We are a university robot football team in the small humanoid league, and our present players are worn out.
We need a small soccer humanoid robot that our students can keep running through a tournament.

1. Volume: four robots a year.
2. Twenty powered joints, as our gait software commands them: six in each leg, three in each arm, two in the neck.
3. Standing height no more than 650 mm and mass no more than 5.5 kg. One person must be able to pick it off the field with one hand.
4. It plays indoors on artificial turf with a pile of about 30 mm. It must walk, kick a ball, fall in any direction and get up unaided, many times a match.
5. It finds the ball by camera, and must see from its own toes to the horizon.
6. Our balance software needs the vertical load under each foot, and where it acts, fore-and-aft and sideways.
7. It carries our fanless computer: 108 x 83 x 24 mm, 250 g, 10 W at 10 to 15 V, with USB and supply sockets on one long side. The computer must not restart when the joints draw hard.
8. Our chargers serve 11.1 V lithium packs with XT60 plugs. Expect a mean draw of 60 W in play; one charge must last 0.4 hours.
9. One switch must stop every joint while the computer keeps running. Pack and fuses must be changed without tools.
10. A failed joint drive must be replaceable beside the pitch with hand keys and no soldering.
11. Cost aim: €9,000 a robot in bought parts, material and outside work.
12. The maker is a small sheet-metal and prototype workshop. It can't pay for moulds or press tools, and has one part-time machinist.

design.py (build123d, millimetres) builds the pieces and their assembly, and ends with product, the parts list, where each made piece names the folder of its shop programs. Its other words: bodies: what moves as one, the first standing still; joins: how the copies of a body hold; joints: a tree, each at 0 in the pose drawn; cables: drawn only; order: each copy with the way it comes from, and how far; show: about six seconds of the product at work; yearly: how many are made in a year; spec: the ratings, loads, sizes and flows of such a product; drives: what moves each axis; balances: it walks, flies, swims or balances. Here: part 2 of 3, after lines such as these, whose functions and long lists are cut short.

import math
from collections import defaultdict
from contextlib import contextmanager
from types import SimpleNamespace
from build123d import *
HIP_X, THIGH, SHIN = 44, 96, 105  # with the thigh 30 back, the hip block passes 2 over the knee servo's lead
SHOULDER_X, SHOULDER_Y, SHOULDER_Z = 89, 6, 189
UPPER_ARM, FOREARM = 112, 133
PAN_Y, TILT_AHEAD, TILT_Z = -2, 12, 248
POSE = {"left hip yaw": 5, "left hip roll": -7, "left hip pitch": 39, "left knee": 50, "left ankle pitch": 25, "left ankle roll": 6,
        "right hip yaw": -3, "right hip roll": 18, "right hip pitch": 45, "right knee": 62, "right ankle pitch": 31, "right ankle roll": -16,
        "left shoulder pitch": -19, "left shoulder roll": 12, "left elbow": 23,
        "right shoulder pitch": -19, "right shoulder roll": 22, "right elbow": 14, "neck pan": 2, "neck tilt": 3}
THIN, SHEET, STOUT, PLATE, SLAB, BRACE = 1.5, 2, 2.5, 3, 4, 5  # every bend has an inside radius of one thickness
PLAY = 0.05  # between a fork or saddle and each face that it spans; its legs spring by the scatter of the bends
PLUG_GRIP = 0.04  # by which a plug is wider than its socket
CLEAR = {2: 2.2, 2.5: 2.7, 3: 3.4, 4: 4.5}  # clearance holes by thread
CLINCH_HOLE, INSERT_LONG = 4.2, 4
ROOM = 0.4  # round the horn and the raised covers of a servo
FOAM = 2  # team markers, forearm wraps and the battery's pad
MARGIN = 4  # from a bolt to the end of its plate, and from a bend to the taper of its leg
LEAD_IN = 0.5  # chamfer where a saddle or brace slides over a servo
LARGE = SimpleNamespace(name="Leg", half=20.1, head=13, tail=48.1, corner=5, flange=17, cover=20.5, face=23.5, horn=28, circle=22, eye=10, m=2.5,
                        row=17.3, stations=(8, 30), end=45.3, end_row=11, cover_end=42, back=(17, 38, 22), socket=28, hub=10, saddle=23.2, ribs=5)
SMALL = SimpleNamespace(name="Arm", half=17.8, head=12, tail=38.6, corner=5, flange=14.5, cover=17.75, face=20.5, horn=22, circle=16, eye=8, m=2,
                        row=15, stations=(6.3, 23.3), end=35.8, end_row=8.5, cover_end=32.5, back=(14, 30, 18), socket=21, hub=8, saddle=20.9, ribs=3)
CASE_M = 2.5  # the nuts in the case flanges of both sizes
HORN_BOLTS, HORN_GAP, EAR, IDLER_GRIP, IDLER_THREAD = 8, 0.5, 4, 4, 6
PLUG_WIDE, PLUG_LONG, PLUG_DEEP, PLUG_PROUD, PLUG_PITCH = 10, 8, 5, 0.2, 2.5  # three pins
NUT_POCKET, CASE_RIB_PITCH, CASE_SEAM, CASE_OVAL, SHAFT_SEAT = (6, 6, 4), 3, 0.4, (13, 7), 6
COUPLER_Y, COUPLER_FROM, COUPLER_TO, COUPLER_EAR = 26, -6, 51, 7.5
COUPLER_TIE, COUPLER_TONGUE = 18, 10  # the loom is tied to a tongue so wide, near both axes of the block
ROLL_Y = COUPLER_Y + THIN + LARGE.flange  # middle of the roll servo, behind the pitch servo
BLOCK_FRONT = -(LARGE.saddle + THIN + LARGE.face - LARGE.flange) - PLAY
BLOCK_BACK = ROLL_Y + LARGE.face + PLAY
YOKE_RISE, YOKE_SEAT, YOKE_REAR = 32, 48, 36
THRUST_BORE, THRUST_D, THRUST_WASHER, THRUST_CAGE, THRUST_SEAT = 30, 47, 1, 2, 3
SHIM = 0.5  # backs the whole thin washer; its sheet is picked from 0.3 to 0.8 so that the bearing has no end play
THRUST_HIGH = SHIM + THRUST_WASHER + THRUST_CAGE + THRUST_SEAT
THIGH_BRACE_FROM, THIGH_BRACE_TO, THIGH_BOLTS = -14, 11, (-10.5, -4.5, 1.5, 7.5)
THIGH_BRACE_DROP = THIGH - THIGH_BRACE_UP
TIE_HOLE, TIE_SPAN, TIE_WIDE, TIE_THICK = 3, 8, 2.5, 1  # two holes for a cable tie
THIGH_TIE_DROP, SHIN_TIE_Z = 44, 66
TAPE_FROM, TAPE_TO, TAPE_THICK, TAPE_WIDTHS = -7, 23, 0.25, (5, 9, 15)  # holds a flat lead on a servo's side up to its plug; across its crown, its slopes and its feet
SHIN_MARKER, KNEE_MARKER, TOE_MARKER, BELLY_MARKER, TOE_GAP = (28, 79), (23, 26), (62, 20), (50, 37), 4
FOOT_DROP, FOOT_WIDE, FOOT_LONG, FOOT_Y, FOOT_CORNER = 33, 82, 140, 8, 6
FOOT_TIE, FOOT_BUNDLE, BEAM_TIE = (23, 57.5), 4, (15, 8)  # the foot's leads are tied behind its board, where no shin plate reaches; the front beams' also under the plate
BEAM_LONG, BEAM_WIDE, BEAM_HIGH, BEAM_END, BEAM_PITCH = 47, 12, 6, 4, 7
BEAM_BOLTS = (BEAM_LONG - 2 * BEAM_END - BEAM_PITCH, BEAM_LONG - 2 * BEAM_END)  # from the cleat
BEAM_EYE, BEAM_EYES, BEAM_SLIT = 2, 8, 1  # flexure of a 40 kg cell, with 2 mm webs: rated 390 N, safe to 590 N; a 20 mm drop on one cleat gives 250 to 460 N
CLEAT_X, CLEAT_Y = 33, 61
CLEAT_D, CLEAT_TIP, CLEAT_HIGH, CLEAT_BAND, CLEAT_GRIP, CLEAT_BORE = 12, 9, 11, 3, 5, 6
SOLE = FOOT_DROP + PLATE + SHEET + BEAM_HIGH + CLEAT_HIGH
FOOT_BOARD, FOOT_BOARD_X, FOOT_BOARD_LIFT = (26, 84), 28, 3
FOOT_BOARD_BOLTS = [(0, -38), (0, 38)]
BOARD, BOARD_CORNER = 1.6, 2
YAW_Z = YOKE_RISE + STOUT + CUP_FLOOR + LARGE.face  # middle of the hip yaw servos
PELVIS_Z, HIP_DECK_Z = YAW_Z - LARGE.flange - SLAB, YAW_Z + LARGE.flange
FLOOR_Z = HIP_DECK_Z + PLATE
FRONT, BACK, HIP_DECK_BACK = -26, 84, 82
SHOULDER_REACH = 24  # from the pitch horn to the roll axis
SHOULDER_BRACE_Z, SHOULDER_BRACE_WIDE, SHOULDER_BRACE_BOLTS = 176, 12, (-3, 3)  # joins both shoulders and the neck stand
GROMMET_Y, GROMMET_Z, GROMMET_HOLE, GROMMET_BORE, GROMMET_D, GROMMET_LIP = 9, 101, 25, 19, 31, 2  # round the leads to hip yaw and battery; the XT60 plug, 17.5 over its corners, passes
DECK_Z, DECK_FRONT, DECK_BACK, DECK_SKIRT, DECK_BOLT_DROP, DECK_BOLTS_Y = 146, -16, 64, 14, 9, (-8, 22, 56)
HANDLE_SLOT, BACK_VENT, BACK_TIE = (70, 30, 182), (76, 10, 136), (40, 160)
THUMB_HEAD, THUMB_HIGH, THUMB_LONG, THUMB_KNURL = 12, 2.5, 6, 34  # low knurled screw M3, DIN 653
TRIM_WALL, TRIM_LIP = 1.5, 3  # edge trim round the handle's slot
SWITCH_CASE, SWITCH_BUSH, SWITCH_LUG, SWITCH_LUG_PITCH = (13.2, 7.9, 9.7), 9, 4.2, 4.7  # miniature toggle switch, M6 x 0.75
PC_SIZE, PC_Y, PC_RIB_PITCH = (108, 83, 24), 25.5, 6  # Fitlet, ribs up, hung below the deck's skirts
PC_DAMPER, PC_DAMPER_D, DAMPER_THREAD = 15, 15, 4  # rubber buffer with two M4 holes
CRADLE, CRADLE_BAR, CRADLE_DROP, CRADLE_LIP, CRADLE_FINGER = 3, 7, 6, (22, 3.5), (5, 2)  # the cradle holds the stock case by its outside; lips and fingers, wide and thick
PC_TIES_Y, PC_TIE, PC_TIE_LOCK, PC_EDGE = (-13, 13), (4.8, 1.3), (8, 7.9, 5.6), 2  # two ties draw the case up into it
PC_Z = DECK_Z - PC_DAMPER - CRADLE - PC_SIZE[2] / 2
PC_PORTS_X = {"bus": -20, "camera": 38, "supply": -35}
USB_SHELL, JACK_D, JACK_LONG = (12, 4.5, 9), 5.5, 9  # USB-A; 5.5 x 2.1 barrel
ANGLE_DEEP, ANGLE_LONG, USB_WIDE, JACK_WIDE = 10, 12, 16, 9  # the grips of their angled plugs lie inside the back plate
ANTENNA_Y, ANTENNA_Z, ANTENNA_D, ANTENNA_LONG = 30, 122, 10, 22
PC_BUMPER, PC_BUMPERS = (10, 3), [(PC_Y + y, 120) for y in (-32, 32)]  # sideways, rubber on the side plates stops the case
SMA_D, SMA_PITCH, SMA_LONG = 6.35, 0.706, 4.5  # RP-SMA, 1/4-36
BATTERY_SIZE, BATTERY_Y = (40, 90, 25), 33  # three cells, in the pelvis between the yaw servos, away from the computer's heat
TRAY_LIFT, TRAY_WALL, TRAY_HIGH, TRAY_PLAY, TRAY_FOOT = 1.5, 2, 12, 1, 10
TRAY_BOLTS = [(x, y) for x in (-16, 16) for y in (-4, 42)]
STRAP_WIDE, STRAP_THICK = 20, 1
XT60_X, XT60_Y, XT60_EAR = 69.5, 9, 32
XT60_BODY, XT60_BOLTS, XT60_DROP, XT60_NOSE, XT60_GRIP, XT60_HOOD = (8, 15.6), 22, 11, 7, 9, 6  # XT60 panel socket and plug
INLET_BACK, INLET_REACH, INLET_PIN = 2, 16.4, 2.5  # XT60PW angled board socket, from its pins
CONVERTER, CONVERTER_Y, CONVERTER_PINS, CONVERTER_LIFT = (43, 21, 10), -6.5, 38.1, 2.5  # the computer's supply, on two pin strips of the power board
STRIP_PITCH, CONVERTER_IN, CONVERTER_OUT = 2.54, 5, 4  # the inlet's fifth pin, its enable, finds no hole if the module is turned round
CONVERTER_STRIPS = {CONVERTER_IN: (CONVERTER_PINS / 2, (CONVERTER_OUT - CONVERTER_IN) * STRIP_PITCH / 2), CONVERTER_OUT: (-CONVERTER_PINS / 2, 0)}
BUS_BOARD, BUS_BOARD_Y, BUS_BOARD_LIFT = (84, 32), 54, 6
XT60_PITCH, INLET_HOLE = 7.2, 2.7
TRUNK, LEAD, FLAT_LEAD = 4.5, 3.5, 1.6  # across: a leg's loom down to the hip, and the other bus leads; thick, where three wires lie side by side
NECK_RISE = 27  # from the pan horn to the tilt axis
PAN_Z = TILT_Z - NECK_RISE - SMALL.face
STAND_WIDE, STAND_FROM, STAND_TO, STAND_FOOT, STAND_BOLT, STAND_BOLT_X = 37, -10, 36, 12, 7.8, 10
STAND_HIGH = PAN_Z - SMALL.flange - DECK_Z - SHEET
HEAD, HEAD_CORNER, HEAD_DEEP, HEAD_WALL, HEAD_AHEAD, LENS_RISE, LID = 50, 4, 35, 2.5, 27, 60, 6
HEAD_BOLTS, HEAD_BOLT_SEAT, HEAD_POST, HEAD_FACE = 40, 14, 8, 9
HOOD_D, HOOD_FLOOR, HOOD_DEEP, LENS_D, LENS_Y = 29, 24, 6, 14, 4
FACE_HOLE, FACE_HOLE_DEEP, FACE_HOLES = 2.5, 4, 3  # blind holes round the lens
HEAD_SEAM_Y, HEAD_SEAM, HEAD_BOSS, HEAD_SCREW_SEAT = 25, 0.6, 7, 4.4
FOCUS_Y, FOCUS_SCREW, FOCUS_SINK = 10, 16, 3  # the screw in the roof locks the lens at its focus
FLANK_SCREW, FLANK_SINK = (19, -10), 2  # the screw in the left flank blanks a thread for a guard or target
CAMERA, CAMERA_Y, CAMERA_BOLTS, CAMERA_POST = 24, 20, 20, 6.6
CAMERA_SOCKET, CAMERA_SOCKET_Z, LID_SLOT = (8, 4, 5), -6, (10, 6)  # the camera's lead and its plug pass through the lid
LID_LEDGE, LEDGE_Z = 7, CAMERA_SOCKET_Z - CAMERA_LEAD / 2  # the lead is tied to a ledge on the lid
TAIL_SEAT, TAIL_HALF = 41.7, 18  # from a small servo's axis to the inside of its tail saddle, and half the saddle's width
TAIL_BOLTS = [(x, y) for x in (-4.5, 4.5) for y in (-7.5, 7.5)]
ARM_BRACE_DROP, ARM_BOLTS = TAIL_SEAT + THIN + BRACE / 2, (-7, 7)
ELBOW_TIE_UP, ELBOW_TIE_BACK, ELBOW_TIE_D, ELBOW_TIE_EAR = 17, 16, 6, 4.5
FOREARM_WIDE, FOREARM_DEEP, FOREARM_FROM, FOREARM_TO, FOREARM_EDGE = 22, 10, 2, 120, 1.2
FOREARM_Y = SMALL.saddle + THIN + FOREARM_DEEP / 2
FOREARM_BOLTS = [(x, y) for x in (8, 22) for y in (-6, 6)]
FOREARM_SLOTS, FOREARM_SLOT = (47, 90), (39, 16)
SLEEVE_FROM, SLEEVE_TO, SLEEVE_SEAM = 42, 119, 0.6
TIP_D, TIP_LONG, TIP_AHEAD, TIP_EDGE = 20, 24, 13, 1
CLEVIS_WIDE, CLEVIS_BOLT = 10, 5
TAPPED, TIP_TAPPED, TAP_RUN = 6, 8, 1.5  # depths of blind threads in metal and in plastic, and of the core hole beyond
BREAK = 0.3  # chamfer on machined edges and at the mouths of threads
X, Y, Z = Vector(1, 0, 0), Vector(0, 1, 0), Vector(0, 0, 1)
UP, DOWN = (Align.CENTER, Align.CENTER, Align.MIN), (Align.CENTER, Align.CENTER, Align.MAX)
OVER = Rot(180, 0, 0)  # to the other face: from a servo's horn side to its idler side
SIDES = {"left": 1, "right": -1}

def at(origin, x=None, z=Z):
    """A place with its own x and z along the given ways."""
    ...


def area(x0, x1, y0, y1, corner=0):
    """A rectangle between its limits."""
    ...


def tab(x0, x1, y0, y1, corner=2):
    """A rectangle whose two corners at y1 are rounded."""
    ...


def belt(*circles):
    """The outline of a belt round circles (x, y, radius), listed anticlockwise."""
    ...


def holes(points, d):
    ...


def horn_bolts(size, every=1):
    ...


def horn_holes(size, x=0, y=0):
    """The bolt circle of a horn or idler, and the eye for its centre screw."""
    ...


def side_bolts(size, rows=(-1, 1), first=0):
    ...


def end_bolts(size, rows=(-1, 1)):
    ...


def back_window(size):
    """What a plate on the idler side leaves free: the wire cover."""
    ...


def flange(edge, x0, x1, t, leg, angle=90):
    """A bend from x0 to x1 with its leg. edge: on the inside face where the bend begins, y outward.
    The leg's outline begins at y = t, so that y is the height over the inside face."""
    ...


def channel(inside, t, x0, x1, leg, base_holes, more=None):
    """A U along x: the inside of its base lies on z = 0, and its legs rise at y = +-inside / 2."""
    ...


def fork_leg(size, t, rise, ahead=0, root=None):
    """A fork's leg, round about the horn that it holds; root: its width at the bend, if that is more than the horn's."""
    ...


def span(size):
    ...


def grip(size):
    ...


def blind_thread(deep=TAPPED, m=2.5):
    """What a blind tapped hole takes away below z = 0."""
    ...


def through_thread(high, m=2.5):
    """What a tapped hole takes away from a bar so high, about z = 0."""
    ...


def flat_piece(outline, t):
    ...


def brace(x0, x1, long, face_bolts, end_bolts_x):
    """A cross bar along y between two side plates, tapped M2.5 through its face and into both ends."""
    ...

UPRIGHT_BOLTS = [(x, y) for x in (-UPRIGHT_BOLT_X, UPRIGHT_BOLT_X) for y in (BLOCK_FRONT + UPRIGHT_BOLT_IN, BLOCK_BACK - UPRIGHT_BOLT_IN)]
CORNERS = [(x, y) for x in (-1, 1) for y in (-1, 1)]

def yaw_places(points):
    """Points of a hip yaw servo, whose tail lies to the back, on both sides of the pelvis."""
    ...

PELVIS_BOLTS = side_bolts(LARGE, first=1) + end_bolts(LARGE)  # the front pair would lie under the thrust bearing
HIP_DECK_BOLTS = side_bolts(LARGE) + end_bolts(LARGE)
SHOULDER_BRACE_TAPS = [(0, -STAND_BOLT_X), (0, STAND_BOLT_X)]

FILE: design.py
# ================================================================ neck and head pieces
def make_neck_stand():
    """A hat, lying on its crown: the pan servo bears on z = -SHEET, with its axis at the origin and its tail along y."""
    half, wall = STAND_WIDE / 2, STAND_HIGH - 2 * SHEET
    with BuildSketch() as foot:
        add(tab(-half, half, SHEET, STAND_FOOT))
        add(holes([(x, STAND_BOLT) for x in (-STAND_BOLT_X, STAND_BOLT_X)], CLEAR[3]), mode=Mode.SUBTRACT)
    with BuildSketch() as rear:
        add(front := area(-half, half, SHEET, wall - SHEET))
        add(holes([(x, DECK_Z + STAND_HIGH - SHOULDER_BRACE_Z) for _, x in SHOULDER_BRACE_TAPS], CLEAR[2.5]), mode=Mode.SUBTRACT)
    with BuildPart() as stand:
        with BuildSketch():
            add(area(-half, half, STAND_FROM + SHEET, STAND_TO - SHEET))
            add(back_window(SMALL), rotation=90, mode=Mode.SUBTRACT)
            add(holes([(y, x) for x, y in side_bolts(SMALL)], CLEAR[CASE_M]), mode=Mode.SUBTRACT)
        extrude(amount=-SHEET)
        for y, way, leg in ((STAND_FROM, -1, front), (STAND_TO, 1, rear.sketch)):
            add(flange(at((0, y - way * SHEET, 0), way * X), -half, half, SHEET, leg))
            add(flange(at((0, y + way * SHEET, wall - SHEET), -way * X, way * Y), -half, half, SHEET, foot.sketch))
    return stand.part


def small_fork(rise, ahead=0):
    return channel(span(SMALL), SHEET, -SMALL.horn / 2, SMALL.horn / 2, fork_leg(SMALL, SHEET, rise - SHEET, ahead), horn_holes(SMALL))


def make_neck_fork():
    return small_fork(NECK_RISE, TILT_AHEAD)


HEAD_FLOOR = TAIL_SEAT + THIN - LENS_RISE  # where the head stands on its saddle
HEAD_CORNERS = [(x * HEAD_BOLTS / 2, z * HEAD_BOLTS / 2) for x, z in CORNERS]
CAMERA_CORNERS = [(x * CAMERA_BOLTS / 2, z * CAMERA_BOLTS / 2) for x, z in CORNERS]
SERVO_POCKET = grip(SMALL) / 2 + THIN + ROOM
ROOF_SCREW, SIDE_SCREW = at((0, FOCUS_Y, HEAD / 2)), at((HEAD / 2, *FLANK_SCREW), Y, X)


def head_room():
    """The inside of the head, seen from the front."""
    inside = HEAD / 2 - HEAD_WALL
    with BuildSketch() as room:
        add(area(-inside, inside, HEAD_FLOOR + INSERT_LONG, inside, 1))
        add(holes([corner for corner in HEAD_CORNERS if corner[1] > 0], HEAD_POST), mode=Mode.SUBTRACT)
    return room.sketch


def make_camera_housing():
    """Its face lies on y = 0 and looks to -y."""
    with BuildPart() as housing:
        with BuildSketch(Plane.XZ):
            RectangleRounded(HEAD, HEAD, HEAD_CORNER)
        extrude(amount=-HEAD_DEEP)
        chamfer(housing.edges().group_by(Axis.Y)[0], 1)
        chamfer(housing.edges().group_by(Axis.Y)[-1], 0.5)
        with BuildSketch(Plane.XZ.offset(-HEAD_FACE)):
            add(head_room())
        extrude(amount=-HEAD_DEEP, mode=Mode.SUBTRACT)
        with BuildSketch(Plane.XZ.offset(-HEAD_FACE)):
            add(holes(CAMERA_CORNERS, CAMERA_POST))
        extrude(amount=HEAD_FACE - CAMERA_Y)
        for place, sink, deep in ((ROOF_SCREW, FOCUS_SINK, (HEAD - LENS_D) / 2 - 1), (SIDE_SCREW, FLANK_SINK, FLANK_SINK + INSERT_LONG + 2)):
            with Locations(place):
                Cylinder(HEAD_BOSS / 2, deep, align=DOWN)
                CounterBoreHole(1.5, HEAD_SCREW_SEAT / 2, sink, deep + 1)
        with BuildSketch(Plane.XZ.offset(-HEAD_SEAM_Y)):
            RectangleRounded(HEAD, HEAD, HEAD_CORNER)
            offset(amount=-HEAD_SEAM, mode=Mode.SUBTRACT)
        extrude(amount=HEAD_SEAM / 2, both=True, mode=Mode.SUBTRACT)
        with BuildSketch(Plane.XZ.offset(TAIL_HALF + ROOM - HEAD_AHEAD)):
            add(area(-SERVO_POCKET, SERVO_POCKET, -HEAD, HEAD_FLOOR))
        extrude(amount=-HEAD_DEEP, mode=Mode.SUBTRACT)
        with Locations(Plane.XZ):
            Cone(HOOD_FLOOR / 2, HOOD_D / 2, HOOD_DEEP, align=DOWN, mode=Mode.SUBTRACT)
            Hole(LENS_D / 2 + 0.5, HEAD_FACE)
            with PolarLocations(HEAD_BOLTS / 2, FACE_HOLES, 90):
                Cylinder(FACE_HOLE / 2, FACE_HOLE_DEEP, align=DOWN, mode=Mode.SUBTRACT)
            with Locations(*HEAD_CORNERS):
                CounterBoreHole(CLEAR[2] / 2 + 0.1, HEAD_SCREW_SEAT / 2, HEAD_BOLT_SEAT)
        with Locations(*[at((x, CAMERA_Y, z), z=Y) for x, z in CAMERA_CORNERS]):
            Cylinder(1.5, INSERT_LONG + 2, align=DOWN, mode=Mode.SUBTRACT)
        with Locations(*[(across, HEAD_AHEAD + along, HEAD_FLOOR) for along, across in TAIL_BOLTS]):
            Cylinder(1.75, INSERT_LONG, align=UP, mode=Mode.SUBTRACT)
    return housing.part


def make_camera_lid():
    """Its rim lies on y = 0."""
    with BuildPart() as lid:
        with BuildSketch(Plane.XZ):
            RectangleRounded(HEAD, HEAD, HEAD_CORNER)
        extrude(amount=-LID)
        chamfer(lid.edges().group_by(Axis.Y)[-1], 1)
        chamfer(lid.edges().group_by(Axis.Y)[0], 0.5)
        with BuildSketch(Plane.XZ):
            add(head_room())
        extrude(amount=HEAD_WALL - LID, mode=Mode.SUBTRACT)
        with BuildSketch(Plane.XZ):
            add(area(-SERVO_POCKET, SERVO_POCKET, -HEAD, HEAD_FLOOR))
            with Locations((0, CAMERA_SOCKET_Z)):
                SlotOverall(*LID_SLOT)
        extrude(amount=-LID, mode=Mode.SUBTRACT)
        with BuildSketch(Plane.YZ):
            add(area(HEAD_WALL + 1, LID + LID_LEDGE, LEDGE_Z - SHEET, LEDGE_Z))
            add(area(LID + LID_LEDGE - THIN, LID + LID_LEDGE, LEDGE_Z - SHEET - TIE_THICK, LEDGE_Z))
        extrude(amount=(TIE_SPAN - TIE_THICK) / 2, both=True)
        with Locations(*[at((x, 0, z), z=Y) for x, z in HEAD_CORNERS]):
            Cylinder(1.5, INSERT_LONG + 1, align=UP, mode=Mode.SUBTRACT)
    return lid.part


# ================================================================ arm pieces
def make_shoulder_fork():
    return small_fork(SHOULDER_REACH)


def make_tail_saddle():
    """Caps the tail of a small servo: under each shoulder, and under the head."""
    window = SMALL.horn / 2 + ROOM
    with BuildSketch() as leg:
        add(tab(-TAIL_HALF, TAIL_HALF, THIN, TAIL_SEAT - SMALL.stations[1] + 3))
        add(tab(-window, window, TAIL_SEAT, TAIL_SEAT - SMALL.cover_end - ROOM), mode=Mode.SUBTRACT)
        add(holes([(y, TAIL_SEAT - x) for x, y in side_bolts(SMALL, first=1) + end_bolts(SMALL)], CLEAR[CASE_M]), mode=Mode.SUBTRACT)
    return channel(grip(SMALL), THIN, -TAIL_HALF, TAIL_HALF, leg.sketch, holes(TAIL_BOLTS, CLEAR[2.5]))


def make_arm_brace():
    return brace(-SMALL.horn / 2, SMALL.horn / 2, span(SMALL), [(y, x) for x, y in TAIL_BOLTS], ARM_BOLTS)


def make_upper_arm_plate():
    """The elbow lies at the origin, x to the back."""
    r, bolts = SMALL.horn / 2, UPPER_ARM - ARM_BRACE_DROP
    with BuildSketch() as outline:
        add(tab(-r, r, 0, bolts + MARGIN))
        add(belt((0, 0, r), (ELBOW_TIE_BACK, ELBOW_TIE_UP, ELBOW_TIE_EAR), (0, 2 * ELBOW_TIE_UP, r)))
        add(horn_holes(SMALL), mode=Mode.SUBTRACT)
        add(holes([(x, bolts) for x in ARM_BOLTS] + [(ELBOW_TIE_BACK, ELBOW_TIE_UP)], CLEAR[2.5]), mode=Mode.SUBTRACT)
    return flat_piece(outline.sketch, SHEET)


def make_elbow_tie():
    with BuildPart() as tie:
        Cylinder(ELBOW_TIE_D / 2, span(SMALL), align=UP)
        chamfer(tie.edges().filter_by(GeomType.CIRCLE), BREAK)
        with Locations(OVER, (0, 0, span(SMALL))):
            add(blind_thread(), mode=Mode.SUBTRACT)
    return tie.part


def make_forearm_saddle():
    start, end = SMALL.stations[0] - MARGIN, SMALL.stations[1] + MARGIN
    with BuildSketch() as leg:
        add(tab(start, end, THIN, SMALL.saddle - SMALL.horn / 2 - ROOM))
        add(holes([(x, SMALL.saddle - SMALL.row) for x in SMALL.stations], CLEAR[CASE_M]), mode=Mode.SUBTRACT)
    return channel(grip(SMALL), THIN, start, end, leg.sketch, holes(FOREARM_BOLTS, CLEAR[2.5]))


def make_forearm_bar():
    """x runs from the elbow to the tip."""
    with BuildPart() as bar:
        with BuildSketch() as outline:
            add(area(FOREARM_FROM, FOREARM_TO, -FOREARM_WIDE / 2, FOREARM_WIDE / 2))
            fillet(outline.vertices().group_by(Axis.X)[0], 3)
        extrude(amount=FOREARM_DEEP / 2, both=True)
        chamfer(bar.edges().filter_by(Plane.XY), FOREARM_EDGE)
        with BuildSketch():
            with Locations(*[(x, 0) for x in FOREARM_SLOTS]):
                SlotOverall(*FOREARM_SLOT)
        extrude(amount=FOREARM_DEEP, both=True, mode=Mode.SUBTRACT)
        with Locations(*FOREARM_BOLTS):
            add(through_thread(FOREARM_DEEP), mode=Mode.SUBTRACT)
        with Locations(*[at((FOREARM_TO, y, 0), z=X) for y in (-CLEVIS_BOLT, CLEVIS_BOLT)]):
            add(blind_thread(), mode=Mode.SUBTRACT)
    return bar.part


def make_forearm_wrap():
    """Foam wrapped round the bar, with its seam at the back; it runs along x."""
    wide, deep = FOREARM_WIDE, FOREARM_DEEP
    with BuildPart() as wrap:
        with BuildSketch(Plane.YZ.offset(SLEEVE_FROM)):
            RectangleRounded(wide + 2 * FOAM, deep + 2 * FOAM, 2 * FOAM)
            RectangleRounded(wide, deep, FOAM, mode=Mode.SUBTRACT)
            with Locations((0, deep / 2)):
                Rectangle(SLEEVE_SEAM, deep, mode=Mode.SUBTRACT)
        extrude(amount=SLEEVE_TO - SLEEVE_FROM)
    return wrap.part


def make_tip_clevis():
    r, rise, straight = CLEVIS_WIDE / 2, FOREARM - FOREARM_TO - THIN, THIN + MARGIN
    with BuildSketch() as leg:
        add(belt((0, straight, r), (TIP_AHEAD, rise, r)))
        add(area(-r, r, THIN, straight))
        add(area(-2 * r, 2 * r, -r, THIN), mode=Mode.SUBTRACT)
        add(holes([(TIP_AHEAD, rise)], CLEAR[2.5]), mode=Mode.SUBTRACT)
    return channel(TIP_LONG, THIN, -r, r, leg.sketch, holes([(0, -CLEVIS_BOLT), (0, CLEVIS_BOLT)], CLEAR[2.5]))


def make_arm_tip():
    with BuildPart() as tip:
        Cylinder(TIP_D / 2, TIP_LONG, align=UP)
        chamfer(tip.edges().filter_by(GeomType.CIRCLE), TIP_EDGE)
        with Locations(OVER, (0, 0, TIP_LONG)):
            add(blind_thread(TIP_TAPPED), mode=Mode.SUBTRACT)
    return tip.part


# ================================================================ bought pieces
def servo_case(size):
    start, end, wide = size.back
    with BuildPart() as case:
        with BuildSketch() as outline:
            add(area(-size.head, size.tail, -size.half, size.half))
            chamfer(outline.vertices(), size.corner)
        extrude(amount=size.flange, both=True)
        chamfer(case.edges().filter_by(Plane.XY), LEAD_IN)
        with BuildSketch(Plane.XY.offset(size.flange)):  # gear cover
            add(area(size.horn / 4, size.cover_end, -size.horn / 2, size.horn / 2, 2))
            Circle(size.horn / 2 + 1, mode=Mode.SUBTRACT)
        extrude(amount=size.cover - size.flange)
        with BuildSketch(Plane.XY.offset(size.cover)):
            with Locations(((size.horn / 2 + size.cover_end) / 2, 0)):
                SlotOverall(*CASE_OVAL, rotation=90)
        extrude(amount=-CASE_SEAM, mode=Mode.SUBTRACT)
        with BuildSketch(Plane.XY.offset(-size.flange)):  # wire cover
            add(area(start, end, -wide / 2, wide / 2, 2))
        extrude(amount=size.flange - size.cover)
        bolts = side_bolts(size) + end_bolts(size)
        with Locations(*[(x, y, way * (size.flange - EAR - NUT_POCKET[2] / 2)) for x, y in bolts for way in (-1, 1)]):
            Box(*NUT_POCKET, mode=Mode.SUBTRACT)  # behind the captive nuts
        seam = size.flange - EAR - NUT_POCKET[2] - 2 * CASE_SEAM
        with BuildSketch(Plane.XY.offset(seam), Plane.XY.offset(-seam)):  # between gear case, middle and back
            add(outline.sketch)
            offset(amount=-CASE_SEAM, kind=Kind.INTERSECTION, mode=Mode.SUBTRACT)
        extrude(amount=CASE_SEAM / 2, both=True, mode=Mode.SUBTRACT)
        with Locations(*[(x, y, way * (size.flange - EAR / 2)) for x, y in bolts for way in (-1, 1)]):
            Cylinder(CASE_M / 2, EAR, mode=Mode.SUBTRACT)
        with Locations(*[(size.socket, way * size.half, 0) for way in (-1, 1)]):
            Box(PLUG_LONG, 2 * (PLUG_DEEP - PLUG_PROUD), PLUG_WIDE, mode=Mode.SUBTRACT)
        with Locations(*[(-size.head, 0, CASE_RIB_PITCH * (k - size.ribs // 2)) for k in range(size.ribs)]):
            Box(1.2, 9, 1.5, mode=Mode.SUBTRACT)  # ribs on the head end
        with Locations((0, 0, size.flange)):
            Cylinder(size.hub / 2 + PLAY, SHAFT_SEAT, align=DOWN, mode=Mode.SUBTRACT)
        with Locations((0, 0, -size.flange)):
            Cylinder(1.5, IDLER_THREAD, align=UP, mode=Mode.SUBTRACT)
    return case.part


def servo_horn(size):
    with BuildPart() as horn:
        with Locations((0, 0, size.face)):
            Cylinder(size.horn / 2, size.face - size.flange - HORN_GAP, align=DOWN)
            chamfer(horn.edges().group_by(Axis.Z)[-1], 0.4)
            with Locations(*horn_bolts(size)):
                Hole(size.m / 2)
            Cylinder(size.hub / 2, size.face - size.flange + SHAFT_SEAT - HORN_GAP, align=DOWN)  # output shaft
        with BuildSketch(Plane.XY.offset(size.face)):  # the centre screw, sunk
            Circle(size.eye / 2 - 0.5)
            Circle(2.4, mode=Mode.SUBTRACT)
            RegularPolygon(1.15, 6)
        extrude(amount=-2, mode=Mode.SUBTRACT)
    return horn.part


def idler_cap(size):
    """The inner race, which an M3 screw holds to its seat on z = 0."""
    high = size.face - size.flange - 0.2
    with BuildPart() as cap:
        Cylinder(size.hub / 2, high, align=UP)
        with Locations((0, 0, high)):
            Cylinder(size.hub / 2 + 1.5, 1.5, align=DOWN)
            CounterBoreHole(1.6, 3.1, high - IDLER_GRIP)
    return cap.part


def idler_ring(size):
    high = size.face - size.flange
    with BuildPart() as ring:
        with Locations((0, 0, high)):
            Cylinder(size.horn / 2, high - HORN_GAP, align=DOWN)
            chamfer(ring.edges().group_by(Axis.Z)[-1], 0.4)
            CounterBoreHole(size.hub / 2 + 0.03, size.hub / 2 + 1.7, 1.75)
            with Locations(*horn_bolts(size)):
                Hole(size.m / 2)
    return ring.part


def make_bus_plug():
    """Its back lies on z = 0, where the three wires leave it."""
    with BuildPart() as plug:
        Box(PLUG_LONG + PLUG_GRIP, PLUG_WIDE, PLUG_DEEP, align=DOWN)
        with GridLocations(0, PLUG_PITCH, 1, 3):
            Box(3, 1.6, 1, align=DOWN, mode=Mode.SUBTRACT)
    return plug.part


def ring(outside, bore, high):
    with BuildPart() as part:
        Cylinder(outside / 2, high, align=UP)
        Hole(bore / 2)
    return part.part


def make_load_beam():
    """Its top lies on z = 0, the cleat's thread at the origin and the fixed end toward +x."""
    middle = (BEAM_BOLTS[0] - 1) / 2
    with BuildPart() as beam:
        extrude(area(-BEAM_END, BEAM_LONG - BEAM_END, -BEAM_WIDE / 2, BEAM_WIDE / 2), amount=-BEAM_HIGH)
        with Locations((0, 0), *[(x, 0) for x in BEAM_BOLTS]):
            Hole(1.5)
        with BuildSketch(Plane.XZ):
            with Locations((middle, -BEAM_HIGH / 2)):
                Rectangle(BEAM_EYES, BEAM_SLIT)
                add(holes([(-BEAM_EYES / 2, 0), (BEAM_EYES / 2, 0)], BEAM_EYE))
        extrude(amount=BEAM_WIDE, both=True, mode=Mode.SUBTRACT)
        with Locations((middle, 0, 0)):
            Box(16, 9, 0.8, align=UP)  # potted gauges
    return beam.part


def make_computer():
    long, deep, high = PC_SIZE
    with BuildPart() as pc:
        Box(long, deep, high)
        fillet(pc.edges().filter_by(Axis.Y), PC_EDGE)
        with Locations(*[(PC_RIB_PITCH * k, 0, high / 2) for k in range(-8, 9)]):
            Box(3, deep, 8, mode=Mode.SUBTRACT)  # cooling ribs
        with Locations(*[at((PC_PORTS_X[port], deep / 2, 0), X, Y) for port in ("bus", "camera")]):
            Box(*USB_SHELL, align=DOWN, mode=Mode.SUBTRACT)
        with Locations(at((PC_PORTS_X["supply"], deep / 2, 0), X, Y)):
            Cylinder(JACK_D / 2, JACK_LONG, align=DOWN, mode=Mode.SUBTRACT)
        with Locations(at((long / 2, ANTENNA_Y - PC_Y, ANTENNA_Z - PC_Z), z=X)):
            Cylinder(SMA_D / 2, SMA_LONG, align=UP)
    return pc.part


def make_computer_damper():
    """It stands on z = 0."""
    with BuildPart() as damper:
        Cylinder(PC_DAMPER_D / 2, PC_DAMPER, align=UP)
        with Locations(OVER, (0, 0, PC_DAMPER)):
            Cylinder(2, DAMPER_THREAD, align=DOWN, mode=Mode.SUBTRACT)
    return damper.part


def make_computer_tie():
    """Round the case, whose top lies on z = 0, and a cross bar of the cradle."""
    (wide, thick), half, high = PC_TIE, PC_SIZE[0] / 2, PC_SIZE[2]
    with BuildPart() as tie:
        with BuildSketch(Plane.XZ):
            add(area(-half - thick, half + thick, -high - thick, CRADLE + thick, PC_EDGE + thick))
            add(area(-half, half, -high, CRADLE, PC_EDGE), mode=Mode.SUBTRACT)
        extrude(amount=wide / 2, both=True)
        with Locations((0, 0, CRADLE)):
            Box(*PC_TIE_LOCK, align=UP)
    return tie.part


def make_computer_bumper():
    d, high = PC_BUMPER
    with BuildPart() as bumper:
        Cone(0.42 * d, d / 2, high, align=DOWN)
    return bumper.part


def make_supply_converter():
    """Its two pin strips stand on z = 0."""
    long, wide, high = CONVERTER
    with BuildPart() as module:
        for pins, middle in CONVERTER_STRIPS.items():
            with Locations(middle):
                Box(STRIP_PITCH, pins * STRIP_PITCH, CONVERTER_LIFT, align=UP)
        with Locations((0, 0, CONVERTER_LIFT)):
            Box(long, wide, BOARD, align=UP)
            Box(10, 10, high - 3, align=UP)
            with GridLocations(24, 0, 2, 1):
                Cylinder(4, high, align=UP)
    return module.part


def make_handle_trim():
    """A U section laid round the handle's slot; the plate lies under z = 0."""
    wide, high, _ = HANDLE_SLOT
    with BuildPart() as trim:
        with BuildSketch(Plane.XY.offset(-SHEET / 2)):
            SlotOverall(wide + 2 * TRIM_LIP, high + 2 * TRIM_LIP)
            SlotOverall(wide - 2 * TRIM_WALL, high - 2 * TRIM_WALL, mode=Mode.SUBTRACT)
        extrude(amount=SHEET / 2 + TRIM_WALL, both=True)
        fillet(trim.edges().filter_by(Plane.XY), 1.2)
        with BuildSketch():
            SlotOverall(2 * wide, 2 * high)
            SlotOverall(wide, high, mode=Mode.SUBTRACT)
        extrude(amount=-SHEET, mode=Mode.SUBTRACT)
    return trim.part


def make_usb_plug():
    """Angled: its lead leaves along y."""
    wide, high, long = USB_SHELL
    with BuildPart() as plug:
        extrude(area(-USB_WIDE / 2, USB_WIDE / 2, -high, ANGLE_LONG, 2), amount=ANGLE_DEEP)
        Box(wide, high + PLUG_GRIP, long, align=DOWN)
    return plug.part


def make_supply_plug():
    """Angled: its lead leaves along y."""
    with BuildPart() as plug:
        extrude(area(-JACK_WIDE / 2, JACK_WIDE / 2, -JACK_WIDE / 2, ANGLE_LONG, 3), amount=ANGLE_DEEP)
        Cylinder((JACK_D + PLUG_GRIP) / 2, JACK_LONG, align=DOWN)
    return plug.part


def make_grommet():
    """The panel lies between z = 0 and its thickness."""
    with BuildPart() as grommet:
        with Locations((0, 0, -GROMMET_LIP / 2), (0, 0, SHEET + GROMMET_LIP / 2)):
            Cylinder(GROMMET_D / 2, GROMMET_LIP)
        fillet(grommet.edges().filter_by(GeomType.CIRCLE), 0.4 * GROMMET_LIP)
        Cylinder(GROMMET_HOLE / 2, SHEET, align=UP)
        Hole(GROMMET_BORE / 2)
    return grommet.part


def make_antenna():
    with BuildPart() as antenna:
        Cylinder(ANTENNA_D / 2, ANTENNA_LONG, align=UP)
        fillet(antenna.edges().group_by(Axis.Z)[-1], 2)
        Cylinder(SMA_D / 2, SMA_LONG + 1, align=UP, mode=Mode.SUBTRACT)
    return antenna.part


def make_battery():
    with BuildPart() as battery:
        Box(*BATTERY_SIZE, align=UP)
        fillet(battery.edges(), 2)
    return battery.part

def make_battery_strap():
    _, deep, high = BATTERY_SIZE
    with BuildPart() as strap:
        with BuildSketch(Plane.YZ):
            add(area(-deep / 2 - STRAP_THICK, deep / 2 + STRAP_THICK, -TRAY_WALL - STRAP_THICK, FOAM + high + STRAP_THICK, 1.5))
            add(area(-deep / 2, deep / 2, -TRAY_WALL, FOAM + high, 0.5), mode=Mode.SUBTRACT)
        extrude(amount=STRAP_WIDE / 2, both=True)
    return strap.part


def cable_tie(t, d):
    """Through both holes of a plate so thick, whose face lies on y = 0, and round a lead on that face."""
    reach = (TIE_SPAN - TIE_THICK) / 2
    with BuildPart() as tie:
        with BuildSketch():
            add(tab(-reach - TIE_THICK, reach + TIE_THICK, -t - TIE_THICK, d + TIE_THICK, d / 2 + TIE_THICK))
            add(tab(-reach, reach, -t, d, d / 2), mode=Mode.SUBTRACT)
        extrude(amount=TIE_WIDE / 2, both=True)
        with Locations((reach + TIE_THICK, 2.2, 0)):
            Box(2.5, 3.5, TIE_WIDE + 1.5)  # its lock
    return tie.part


def make_lead_tape():
    """Cloth tape over a flat lead that runs along x; the servo's side lies on z = 0."""
    crown, slope, foot = (wide / 2 for wide in TAPE_WIDTHS)
    under = [(-foot, 0), (-slope, 0), (-crown, FLAT_LEAD), (crown, FLAT_LEAD), (slope, 0), (foot, 0)]
    with BuildPart() as tape:
        with BuildSketch(Plane.YZ.offset(TAPE_FROM)):
            Polygon(*under, *[(y, z + TAPE_THICK) for y, z in reversed(under)], align=None)
        extrude(amount=TAPE_TO - TAPE_FROM)
    return tape.part


def make_pack_inlet():
    """XT60PW board socket: it lies on z = 0, with its pins on the x axis, and opens to -y."""
    high, wide = XT60_BODY
    with BuildPart() as inlet:
        extrude(area(-wide / 2, wide / 2, -INLET_REACH, INLET_BACK), amount=high)
        chamfer(inlet.edges().filter_by(Axis.Z).group_by(Axis.Y)[-1], INLET_BACK)
        with Locations(at((0, -INLET_REACH, high / 2), Z, Y)):
            Box(high - 2, wide - 2, XT60_NOSE, align=UP, mode=Mode.SUBTRACT)
        with GridLocations(XT60_PITCH, 0, 2, 1):
            Cylinder(INLET_PIN / 2, BOARD + 1, align=DOWN)
    return inlet.part


def make_battery_socket():
    """XT60 panel socket: its flange lies under z = 0, it opens downward, and a hood covers its solder cups."""
    wide, long = XT60_BODY
    with BuildPart() as socket:
        extrude(area(-wide / 2, wide / 2, -XT60_BOLTS / 2 - 3, XT60_BOLTS / 2 + 3, 2), amount=-SHEET)
        with Locations((0, 0, -XT60_DROP)):
            Box(wide, long, XT60_DROP + PLATE + XT60_HOOD, align=UP)
        chamfer(socket.edges().group_by(Axis.Z)[-1], 1)
        with Locations((0, 0, -XT60_DROP)):
            Box(wide - 2, long - 2, XT60_NOSE, align=UP, mode=Mode.SUBTRACT)
        with GridLocations(0, XT60_BOLTS, 1, 2):
            Hole(CLEAR[2.5] / 2)
    return socket.part


def make_battery_plug():
    wide, long = XT60_BODY
    with BuildPart() as plug:
        Box(wide, long, XT60_GRIP, align=DOWN)
        chamfer(plug.edges().filter_by(Axis.Z).group_by(Axis.Y)[0], 2)
        Box(wide - 2 + PLUG_GRIP, long - 2, XT60_NOSE, align=UP)
    return plug.part


def make_toggle_switch():
    """M6 toggle switch: the case seats behind the panel at z = 0."""
    with BuildPart() as switch:
        Box(*SWITCH_CASE, align=DOWN)
        Cylinder(3, SWITCH_BUSH, align=UP)
        with Locations(*[(x, 0, -SWITCH_CASE[2]) for x in (-SWITCH_LUG_PITCH, 0)]):
            Box(0.8, 2, SWITCH_LUG, align=DOWN)
        with Locations(Location((0, 0, 7), (0, -7, 0))):
            Cone(1, 1.4, 12.5, align=UP)
    return switch.part


def make_switch_nut():
    with BuildPart() as nut:
        with BuildSketch():
            RegularPolygon(4, 6, major_radius=False)
            Circle(3, mode=Mode.SUBTRACT)
        extrude(amount=2)
    return nut.part


def make_camera():
    """A board camera with an M12 lens: the board's front lies on z = 0 and the lens looks along +z."""
    with BuildPart() as camera:
        Box(CAMERA, CAMERA, BOARD, align=DOWN)
        with Locations(*CAMERA_CORNERS):
            Hole(CLEAR[2] / 2)
        Box(LENS_D, LENS_D, 5, align=UP)
        Cylinder(LENS_D / 2, CAMERA_Y - LENS_Y, align=UP)
        with Locations((0, 0, CAMERA_Y - LENS_Y)):
            Cone(2.5, 5.5, 1.5, align=DOWN, mode=Mode.SUBTRACT)
        with Locations((0, CAMERA_SOCKET_Z, -BOARD)):
            Box(*CAMERA_SOCKET, align=DOWN)
    return camera.part


def screw(m, long, head):
    """Socket screws to ISO 4762 (cap), 7380 (button) and 10642 (countersunk)."""
    key, d, high = {("cap", 2): (1.5, 3.8, 2), ("cap", 2.5): (2, 4.5, 2.5), ("cap", 3): (2.5, 5.5, 3), ("button", 2.5): (1.5, 4.7, 1.4), ("button", 3): (2, 5.7, 1.65),
                    ("button", 4): (2.5, 7.6, 2.2), ("sunk", 3): (2, 6.72, 0), ("sunk", 4): (2.5, 8.96, 0)}[head, m]
    with BuildPart() as part:
        Cylinder(m / 2, long, align=DOWN)
        if head == "cap":
            Cylinder(d / 2, high, align=UP)
        elif head == "button":
            Cylinder(d / 2, high, align=UP)
            fillet(part.edges().group_by(Axis.Z)[-1], high - 0.25)
        else:
            Cone(m / 2, d / 2, (d - m) / 2, align=DOWN)
        with BuildSketch(Plane.XY.offset(high)):
            RegularPolygon(key / 2, 6, major_radius=False)
        extrude(amount=-0.45 * m, mode=Mode.SUBTRACT)
    return part.part


def make_thumb_screw():
    with BuildPart() as part:
        Cylinder(THUMB_HEAD / 2, THUMB_HIGH, align=UP)
        chamfer(part.edges().filter_by(GeomType.CIRCLE), BREAK)
        with PolarLocations(THUMB_HEAD / 2, THUMB_KNURL):
            Box(2 * BREAK, 2 * BREAK, THUMB_HIGH, rotation=(0, 0, 45), align=UP, mode=Mode.SUBTRACT)
        Cylinder(1.5, THUMB_LONG, align=DOWN)
    return part.part


def make_clinch_nut():
    with BuildPart() as nut:
        Cylinder(3.15, 1.5, align=UP)
        Cylinder(CLINCH_HOLE / 2, 0.9, align=DOWN)
        Hole(1.5)
    return nut.part


def make_board_standoff():
    return ring(CLINCH_HOLE, 2.5, SHEET + BUS_BOARD_LIFT)


def insert(m):
    with BuildPart() as part:
        Cylinder((m + 1) / 2, INSERT_LONG, align=DOWN)
        Hole(m / 2)
    return part.part


# ================================================================ axes and pose
AXES = []  # name, kind, the link that it is on, the link that it moves, a point, the direction
for side, s in SIDES.items():
    hip, knee, ankle = (Vector(s * HIP_X, 0, -drop) for drop in (0, THIGH, THIGH + SHIN))
    shoulder = Vector(s * SHOULDER_X, SHOULDER_Y, SHOULDER_Z)
    for chain in ((("hip yaw", "yoke", hip, s * Z), ("hip roll", "hip", hip, -s * Y), ("hip pitch", "thigh", hip, -X),
                   ("knee", "shin", knee, X), ("ankle pitch", "ankle", ankle, -X), ("ankle roll", "foot", ankle, -s * Y)),
                  (("shoulder pitch", "shoulder", shoulder, -X), ("shoulder roll", "upper arm", shoulder, -s * Y), ("elbow", "forearm", shoulder - UPPER_ARM * Z, -X))):
        parent = "torso"
        for kind, link, point, way in chain:
            AXES.append((f"{side} {kind}", kind, parent, parent := f"{side} {link}", point, way))
TILT = Vector(0, PAN_Y - TILT_AHEAD, TILT_Z)
AXES += [("neck pan", "neck pan", "torso", "neck", Vector(0, PAN_Y, PAN_Z), Z), ("neck tilt", "neck tilt", "neck", "head", TILT, X)]


def posed(angles):
    moved = {"torso": Location()}
    for name, _, parent, link, point, way in AXES:
        moved[link] = moved[parent] * Pos(point) * Location((0, 0, 0), way, angles[name]) * Pos(-point)
    floor = Pos(0, 0, THIGH + SHIN + SOLE) * moved["left foot"].inverse()
    return {link: floor * move for link, move in moved.items()}


MOVED = posed(POSE)


def point_of(link, point):
    return list((MOVED[link] * Pos(point)).position)


def way_of(link, way):
    return list(Vector(point_of(link, way)) - MOVED[link].position)


# ================================================================ assembly, step by step
PLACES, BODIES, ORDER, JOINS, DRIVEN_BY = defaultdict(list), {link: [] for link in MOVED}, [], [], {}
SHORT_M2, SHORT_M25, LONG_M25 = "Screw M2x6, thread lock", "Screw M2.5x6, thread lock", "Screw M2.5x8, thread lock"
SHORT_M3, MID_M3, LONG_M3 = "Screw M3x6, thread lock", "Screw M3x8, thread lock", "Screw M3x10, thread lock"


def copy_of(piece, link, place):
    PLACES[piece].append(MOVED[link] * place)
    BODIES[link].append(name := f"{piece}-{len(PLACES[piece])}")
    return name


def step(copies, link, way, travel):
    """way: where they come from, or several moves from their place outward."""
    if isinstance(way, list):
        ORDER.append({"put": copies, "path": [way_of(link, leg) for leg in way]})
    else:
        ORDER.append({"put": copies, "from": way_of(link, way), "travel": travel} if way else {"put": copies})


def put(piece, link, place, way=None, travel=30):
    """One piece goes in from the given way."""
    step([name := copy_of(piece, link, place)], link, way, travel)
    return name


def put_all(piece, link, frame, points, height=0, travel=12):
    """Like pieces go in along the z of their frame."""
    step(names := [copy_of(piece, link, frame * Pos(x, y, height)) for x, y in points], link, Plane(frame).z_dir, travel)
    return names


def join(copies, host, how):
    JOINS.extend([name, host, how] for name in copies)


def tie_on(piece, link, place, *hosts):
    ORDER.append({"put": [name := copy_of(piece, link, place)], "in_place": "tied"})
    join(hosts, name, "tie")


@contextmanager
def aside(name, link, way, travel=40):
    """What is put inside this block is built on the bench and then goes in as one."""
    before = ORDER[:]
    ORDER.clear()
    yield
    ORDER[:] = before + [{"group": name, "steps": ORDER[:]}]
    step(["@" + name], link, way, travel)


def put_servo(size, joint, link, mate, frame, way=None, travel=30, plugs=(-1, 1), taped=False):
    """A servo, whose case is on link and whose horn is on mate, and the plugs of its leads, by the sides of its own y; taped: their leads lie flat on the case."""
    case, horn = copy_of(f"{size.name} servo case", link, frame), copy_of(f"{size.name} servo horn", mate, frame)
    step([case, horn], link, way, travel)
    DRIVEN_BY[joint] = [case, horn]
    for side in plugs:
        join(put_all("Bus plug", link, frame * at((size.socket, side * (size.half + PLUG_PROUD), 0), X, side * Y), [(0, 0)], travel=6), case, "press")
        if taped:
            join(put_all("Lead tape", link, frame * at((0, side * size.half, 0), X, side * Y), [(0, 0)], travel=6), case, "glue")
    return case


def put_idler(size, link, mate, seat):
    step([copy_of(f"{size.name} idler cap", link, seat), copy_of(f"{size.name} idler ring", mate, seat)], link, Plane(seat).z_dir, 10)
    put_all(MID_M3, link, seat, [(0, 0)], IDLER_GRIP)


def back_of(size, frame):
    return frame * OVER * Pos(0, 0, size.flange)


def bolt_flanges(size, link, frame, points, t=THIN):
    """The same screws through a saddle into both flanges of a servo."""
    piece = SHORT_M25 if t < PLATE else LONG_M25
    put_all(piece, link, frame, points, grip(size) / 2 + t)
    put_all(piece, link, frame * OVER, [(x, -y) for x, y in points], grip(size) / 2 + t)


def bolt_horn(size, link, frame, t=SHEET, every=1):
    """A fork's leg or a side plate is screwed to a horn, or with the frame turned over to an idler."""
    put_all(SHORT_M2 if size is SMALL else SHORT_M25 if t < PLATE else LONG_M25, link, frame, horn_bolts(size, every), size.face + PLAY + t)


def build_block(side, joint, centre, tail, pitch_mate, roll_mate):
    """Two servos with crossing axes: pitch in front, roll behind, and the roll idler on a saddle."""
    s, link = SIDES[side], f"{side} {joint}"
    pitch, roll = at(centre, tail, s * X), at(centre + ROLL_Y * Y, tail, Y)
    rear = round(Plane(pitch).y_dir.Y)
    put_servo(LARGE, f"{link} pitch", link, pitch_mate, pitch)  # its tail takes the rear socket, inside the coupler; an empty plug shuts the front one
    put_idler(LARGE, link, pitch_mate, back_of(LARGE, pitch))
    with aside(f"{link} roll servo", link, Y):
        put_servo(LARGE, f"{link} roll", link, roll_mate, roll, plugs=(-s,), taped=True)
        tongue = put("Cross coupler", link, coupler := at(centre + COUPLER_Y * Y, tail, -Y), -Y)
        put_all(SHORT_M25, link, coupler, end_bolts(LARGE))
        put_all(SHORT_M3, link, coupler, [(0, 0)])
    bolt_flanges(LARGE, link, pitch, side_bolts(LARGE, (rear,)) + end_bolts(LARGE, (rear,)))
    with aside(f"{link} idler saddle", link, -Y):
        saddle = put("Leg saddle", link, inside := at(centre - LARGE.saddle * Y, tail, Y))
        join(put_all("Clinch nut", link, inside, [(0, 0)]), saddle, "press")
    bolt_flanges(LARGE, link, pitch, side_bolts(LARGE, (-rear,)))
    put_idler(LARGE, link, roll_mate, inside * OVER * Pos(0, 0, THIN))
    tie_on("Block tie", link, coupler * at((-COUPLER_TIE, 0, 0), -X, Y), tongue)
    return pitch, roll


def bolt_roll_fork(link, roll):
    bolt_horn(LARGE, link, roll, STOUT)
    put_all(SHORT_M25, link, roll * Pos(0, 0, BLOCK_FRONT - ROLL_Y) * OVER, horn_bolts(LARGE), STOUT)


def beside(centre, way, inside, t):
    """The place of a side plate, x to the back and y up, whose inner face lies so far from centre toward way."""
    return at(centre + X * (inside if way > 0 else -inside - t), Y, X)


def build_foot(side, ankle):
    s, link, top = SIDES[side], f"{side} foot", ankle - FOOT_DROP * Z
    plate = put("Foot plate", link, Pos(top))
    for sx, sy in CORNERS:
        beam = at(top + Vector(sx * CLEAT_X, FOOT_Y + sy * CLEAT_Y, -PLATE - SHEET), -sy * Y)
        put("Beam spacer", link, beam * Pos(sum(BEAM_BOLTS) / 2, 0, 0), -Z, 10)
        put("Load beam", link, beam, -Z, 10)
        put_all(LONG_M3, link, beam, [(x, 0) for x in BEAM_BOLTS], SHEET + PLATE)
        put("Cleat", link, under := beam * Pos(0, 0, -BEAM_HIGH) * OVER, -Z, 10)
        put_all("Cleat screw, thread lock", link, under, [(0, 0)], CLEAT_GRIP, 20)
    for y, way in ((BLOCK_FRONT, -1), (BLOCK_BACK, 1)):
        put("Ankle upright", link, at(top + y * Y, way * X), Z, 10)
    put_all(SHORT_M3, link, Pos(top), UPRIGHT_BOLTS, STOUT)
    tie_on("Beam tie", link, at(top + Vector(s * BEAM_TIE[0], BEAM_TIE[1], -PLATE), s * X, s * Y), plate)
    tie_on("Foot tie", link, at(top + Vector(s * FOOT_TIE[0], FOOT_TIE[1], 0), Y, X), plate)
    seat = at(top + Vector(s * FOOT_BOARD_X, FOOT_Y, 0), s * X)
    put_all("Foot board spacer", link, seat, FOOT_BOARD_BOLTS)
    put("Foot board", link, seat * Pos(0, 0, FOOT_BOARD_LIFT), Z, 10)
    put_all(LONG_M25, link, seat, FOOT_BOARD_BOLTS, FOOT_BOARD_LIFT + BOARD)
    join([put("Toe marker", link, Pos(top + Y * (BLOCK_FRONT - STOUT - TOE_GAP - TOE_MARKER[1] / 2)), Z, 10)], plate, "glue")


def build_leg(side):
    s = SIDES[side]
    yoke, thigh, shin, foot = (f"{side} {link}" for link in ("yoke", "thigh", "shin", "foot"))
    hip, knee, ankle = (Vector(s * HIP_X, 0, -drop) for drop in (0, THIGH, THIGH + SHIN))
    seat = Pos(hip + (YOKE_RISE + STOUT) * Z)
    put("Yaw spacer", yoke, seat, -Z, 15)
    rings = (("seat", "torso", THRUST_HIGH - THRUST_SEAT), ("cage", "torso", SHIM + THRUST_WASHER), ("washer", yoke, SHIM))
    step([copy_of(f"Thrust bearing {name}", link, seat * Pos(0, 0, high)) for name, link, high in rings], "torso", -Z, 15)
    put("Yaw shim", yoke, seat, -Z, 15)
    put("Hip yoke", yoke, at(hip + Vector(0, (BLOCK_FRONT + BLOCK_BACK) / 2, YOKE_RISE), -X, -Z), -Z)
    put_all("Yaw screw, thread lock", yoke, at(hip + YOKE_RISE * Z, X, -Z), horn_bolts(LARGE))
    with aside(f"{side} leg", yoke, -Z, 80):
        hip_pitch, hip_roll = build_block(side, "hip", hip, -Z, thigh, yoke)
        inside, knee_servo = LARGE.face + PLAY, at(knee, Y, s * X)
        outer = put("Thigh plate", thigh, beside(hip, s, inside, SHEET), s * X)
        tie_on("Thigh tie", thigh, at(hip + Vector(s * (inside + SHEET), -TIE_SPAN / 2, -THIGH_TIE_DROP), -s * Y), outer)
        bolt_horn(LARGE, thigh, hip_pitch)
        with aside(f"{side} knee", thigh, -s * X, 60):
            bar = put("Thigh brace", thigh, at(hip - THIGH_BRACE_DROP * Z, Y))
            tie_on("Cable tie", thigh, at(hip + Vector(0, THIGH_BRACE_FROM, -THIGH_BRACE_DROP), Z, X), bar)
            case = put_servo(LARGE, f"{side} knee", thigh, shin, knee_servo, -Z, plugs=(s,), taped=True)
            bolt_flanges(LARGE, thigh, knee_servo, side_bolts(LARGE, (s,)), PLATE)
            put_idler(LARGE, thigh, shin, back_of(LARGE, knee_servo))
            join([put("Knee marker", thigh, at(knee - LARGE.head * Y, Z, -Y), -Y, 10)], case, "glue")
        put("Thigh plate", thigh, beside(hip, -s, inside, SHEET), -s * X)
        bolt_horn(LARGE, thigh, hip_pitch * OVER, every=2)
        for way in (-1, 1):
            put_all(SHORT_M25, thigh, at(hip - THIGH_BRACE_DROP * Z, Y, way * X), [(y, 0) for y in THIGH_BOLTS], inside + SHEET)
        outer = put("Shin plate", shin, beside(ankle, s, inside, PLATE), s * X)
        bolt_horn(LARGE, shin, knee_servo, PLATE)
        with aside(f"{side} ankle", shin, -s * X, 60):
            ankle_pitch, ankle_roll = build_block(side, "ankle", ankle, Z, shin, foot)
        bolt_horn(LARGE, shin, ankle_pitch, PLATE)
        inner = put("Shin plate", shin, beside(ankle, -s, inside, PLATE), -s * X)
        bolt_horn(LARGE, shin, knee_servo * OVER, PLATE)
        bolt_horn(LARGE, shin, ankle_pitch * OVER, PLATE, every=2)
        tie_on("Cable tie", shin, at(ankle + Vector(-s * (inside + PLATE), 0, SHIN_TIE_Z), s * Y), inner)
        join([put("Shin marker", shin, at(ankle + Vector(s * (inside + PLATE), 0, SHIN / 2), Y, s * X), s * X, 10)], outer, "glue")
        with aside(f"{side} foot", foot, -Z, 60):
            build_foot(side, ankle)
        bolt_roll_fork(foot, ankle_roll)
    bolt_roll_fork(yoke, hip_roll)


def build_arm(side):
    s = SIDES[side]
    fork, upper, fore = (f"{side} {link}" for link in ("shoulder", "upper arm", "forearm"))
    shoulder = Vector(s * SHOULDER_X, SHOULDER_Y, SHOULDER_Z)
    elbow, inside = shoulder - UPPER_ARM * Z, SMALL.face + PLAY
    roll, bend = at(shoulder, -Z, -Y), at(elbow, -Z, s * X)
    rear = round(Plane(bend).y_dir.Y)
    put("Shoulder fork", fork, base := at(shoulder - s * (SHOULDER_REACH - SHEET) * X, Z, s * X), s * X)
    put_all(SHORT_M2, fork, base, horn_bolts(SMALL))
    with aside(f"{side} arm", fork, s * X, 50):
        put("Arm brace", upper, at(shoulder - ARM_BRACE_DROP * Z, Y))
        put("Tail saddle", upper, saddle := at(shoulder - TAIL_SEAT * Z, X), Z)
        put_all(SHORT_M25, upper, saddle, TAIL_BOLTS)
        put_servo(SMALL, f"{side} shoulder roll", upper, fork, roll, Z)
        bolt_flanges(SMALL, upper, roll, side_bolts(SMALL, first=1) + end_bolts(SMALL))
        put_idler(SMALL, upper, fork, back_of(SMALL, roll))
        put("Upper arm plate", upper, beside(elbow, s, inside, SHEET), s * X)
        put("Elbow tie", upper, at(elbow + Vector(-inside, ELBOW_TIE_BACK, ELBOW_TIE_UP), Y, X), -s * X, 10)
        with aside(f"{side} forearm", upper, -s * X, 60):
            bar = put("Forearm bar", fore, along := at(elbow + FOREARM_Y * Y, -Z, Y))
            put("Forearm saddle", fore, seat := at(elbow + SMALL.saddle * Y, -Z, -Y), -Y)
            put_all(SHORT_M25, fore, seat, FOREARM_BOLTS)
            put_servo(SMALL, f"{side} elbow", fore, upper, bend, -Y, plugs=(-rear,))
            bolt_flanges(SMALL, fore, bend, side_bolts(SMALL, (rear,)))
            put_idler(SMALL, fore, upper, back_of(SMALL, bend))
            join([put("Forearm wrap", fore, along, -Z, 90)], bar, "glue")
            put("Tip clevis", fore, end := at(elbow + Vector(0, FOREARM_Y, -FOREARM_TO - THIN), -Y, -Z), -Z)
            put_all(SHORT_M25, fore, end, [(0, -CLEVIS_BOLT), (0, CLEVIS_BOLT)])
            tip = elbow + Vector(0, FOREARM_Y - TIP_AHEAD, -FOREARM)
            put("Arm tip", fore, at(tip - TIP_LONG / 2 * X, z=X), -Z)
            for way in (-1, 1):
                put_all(LONG_M25, fore, at(tip, z=way * X), [(0, 0)], TIP_LONG / 2 + THIN)
        put("Upper arm plate", upper, beside(elbow, -s, inside, SHEET), -s * X)
        for way in (-1, 1):
            bolts = [(y, way * (UPPER_ARM - ARM_BRACE_DROP)) for y in ARM_BOLTS] + [(ELBOW_TIE_BACK, way * ELBOW_TIE_UP)]
            put_all(SHORT_M25, upper, at(elbow, Y, way * X), bolts, inside + SHEET)
        bolt_horn(SMALL, upper, bend)
        bolt_horn(SMALL, upper, bend * OVER, every=2)
    bolt_horn(SMALL, fork, roll)
    bolt_horn(SMALL, fork, roll * OVER, every=2)


def build_head():
    tilt = at(TILT, Z, X)
    face = TILT + Vector(0, -HEAD_AHEAD, LENS_RISE)
    put("Neck fork", "neck", base := at((0, PAN_Y, TILT_Z - NECK_RISE + SHEET), -Y), Z)
    put_all(SHORT_M2, "neck", base, horn_bolts(SMALL))
    with aside("head", "neck", Z):
        housing = put("Camera housing", "head", Pos(face))
        saddle = at(TILT + TAIL_SEAT * Z, Y, -Z)
        join(put_all("Insert M2.5", "head", saddle, TAIL_BOLTS, -THIN), housing, "press")
        join(put_all("Insert M2", "head", posts := at(face + CAMERA_Y * Y, X, Y), CAMERA_CORNERS, travel=25), housing, "press")
        put("Camera", "head", at(face + CAMERA_Y * Y, X, -Y), Y, 40)
        put_all(SHORT_M2, "head", posts, CAMERA_CORNERS, BOARD, 25)
        for piece, place, sink, under_head in (("Focus screw", ROOF_SCREW, FOCUS_SINK, FOCUS_SCREW - (HEAD - LENS_D) / 2), ("Flank screw", SIDE_SCREW, FLANK_SINK, -FLANK_SINK)):
            join(put_all("Insert M2", "head", Pos(face) * place, [(0, 0)], -sink), housing, "press")
            put_all(f"{piece}, thread lock", "head", Pos(face) * place, [(0, 0)], under_head, 25)
        with aside("camera lid", "head", Y):
            lid = put("Camera lid", "head", Pos(face + HEAD_DEEP * Y))
            join(put_all("Insert M2", "head", at(face + HEAD_DEEP * Y, X, -Y), HEAD_CORNERS), lid, "press")
        put_all("Lid screw, thread lock", "head", at(face + HEAD_BOLT_SEAT * Y, X, -Y), HEAD_CORNERS, travel=45)
        tie_on("Camera tie", "head", at(face + Vector(0, HEAD_DEEP + LID + LID_LEDGE / 2, LEDGE_Z), X, -Y), lid)
        put("Tail saddle", "head", saddle, -Z)
        put_all(SHORT_M25, "head", saddle, TAIL_BOLTS)
        put_servo(SMALL, "neck tilt", "head", "neck", tilt, -Z)
        bolt_flanges(SMALL, "head", tilt, side_bolts(SMALL, first=1))
        put_idler(SMALL, "head", "neck", back_of(SMALL, tilt))
    bolt_horn(SMALL, "neck", tilt)
    bolt_horn(SMALL, "neck", tilt * OVER)


def put_switch(place):
    put("Toggle switch", "torso", place, -Plane(place).z_dir, 22)
    put_all("Switch nut", "torso", place, [(0, 0)], SHEET, 20)


def build_pelvis():
    plate = put("Pelvis plate", "torso", Pos(0, 0, PELVIS_Z))
    guide = put("Loom guide", "torso", Pos(0, 0, PELVIS_Z + SLAB), Z)
    tray = put("Battery tray", "torso", BATTERY_SEAT, Z)
    put_all("Tray screw, thread lock", "torso", Pos(0, 0, PELVIS_Z + SLAB), TRAY_BOLTS, TRAY_LIFT + TRAY_WALL, 25)
    join([put("Battery pad", "torso", BATTERY_SEAT, Z)], tray, "glue")
    for side, s in SIDES.items():
        put_servo(LARGE, f"{side} hip yaw", "torso", f"{side} yoke", at((s * HIP_X, 0, YAW_Z), Y, -Z), Z, 40, plugs=(s,))
    put_all(LONG_M25, "torso", Pos(0, 0, PELVIS_Z) * Rot(0, 180, 0), yaw_places(PELVIS_BOLTS))
    with aside("hip deck", "torso", Z):
        deck = put("Hip deck", "torso", Pos(0, 0, HIP_DECK_Z))
        socket = put("Battery socket", "torso", under := Pos(XT60_X, XT60_Y, HIP_DECK_Z), -Z)
        put_all(SHORT_M25, "torso", under * OVER, [(0, -XT60_BOLTS / 2), (0, XT60_BOLTS / 2)], SHEET)
    put_all(LONG_M25, "torso", Pos(0, 0, FLOOR_Z), yaw_places(HIP_DECK_BOLTS))
    belly = put("Belly marker", "torso", at((0, FRONT, (PELVIS_Z + FLOOR_Z) / 2), X, -Y), -Y, 10)
    join([plate, deck], belly, "glue")
    return tray, socket, guide
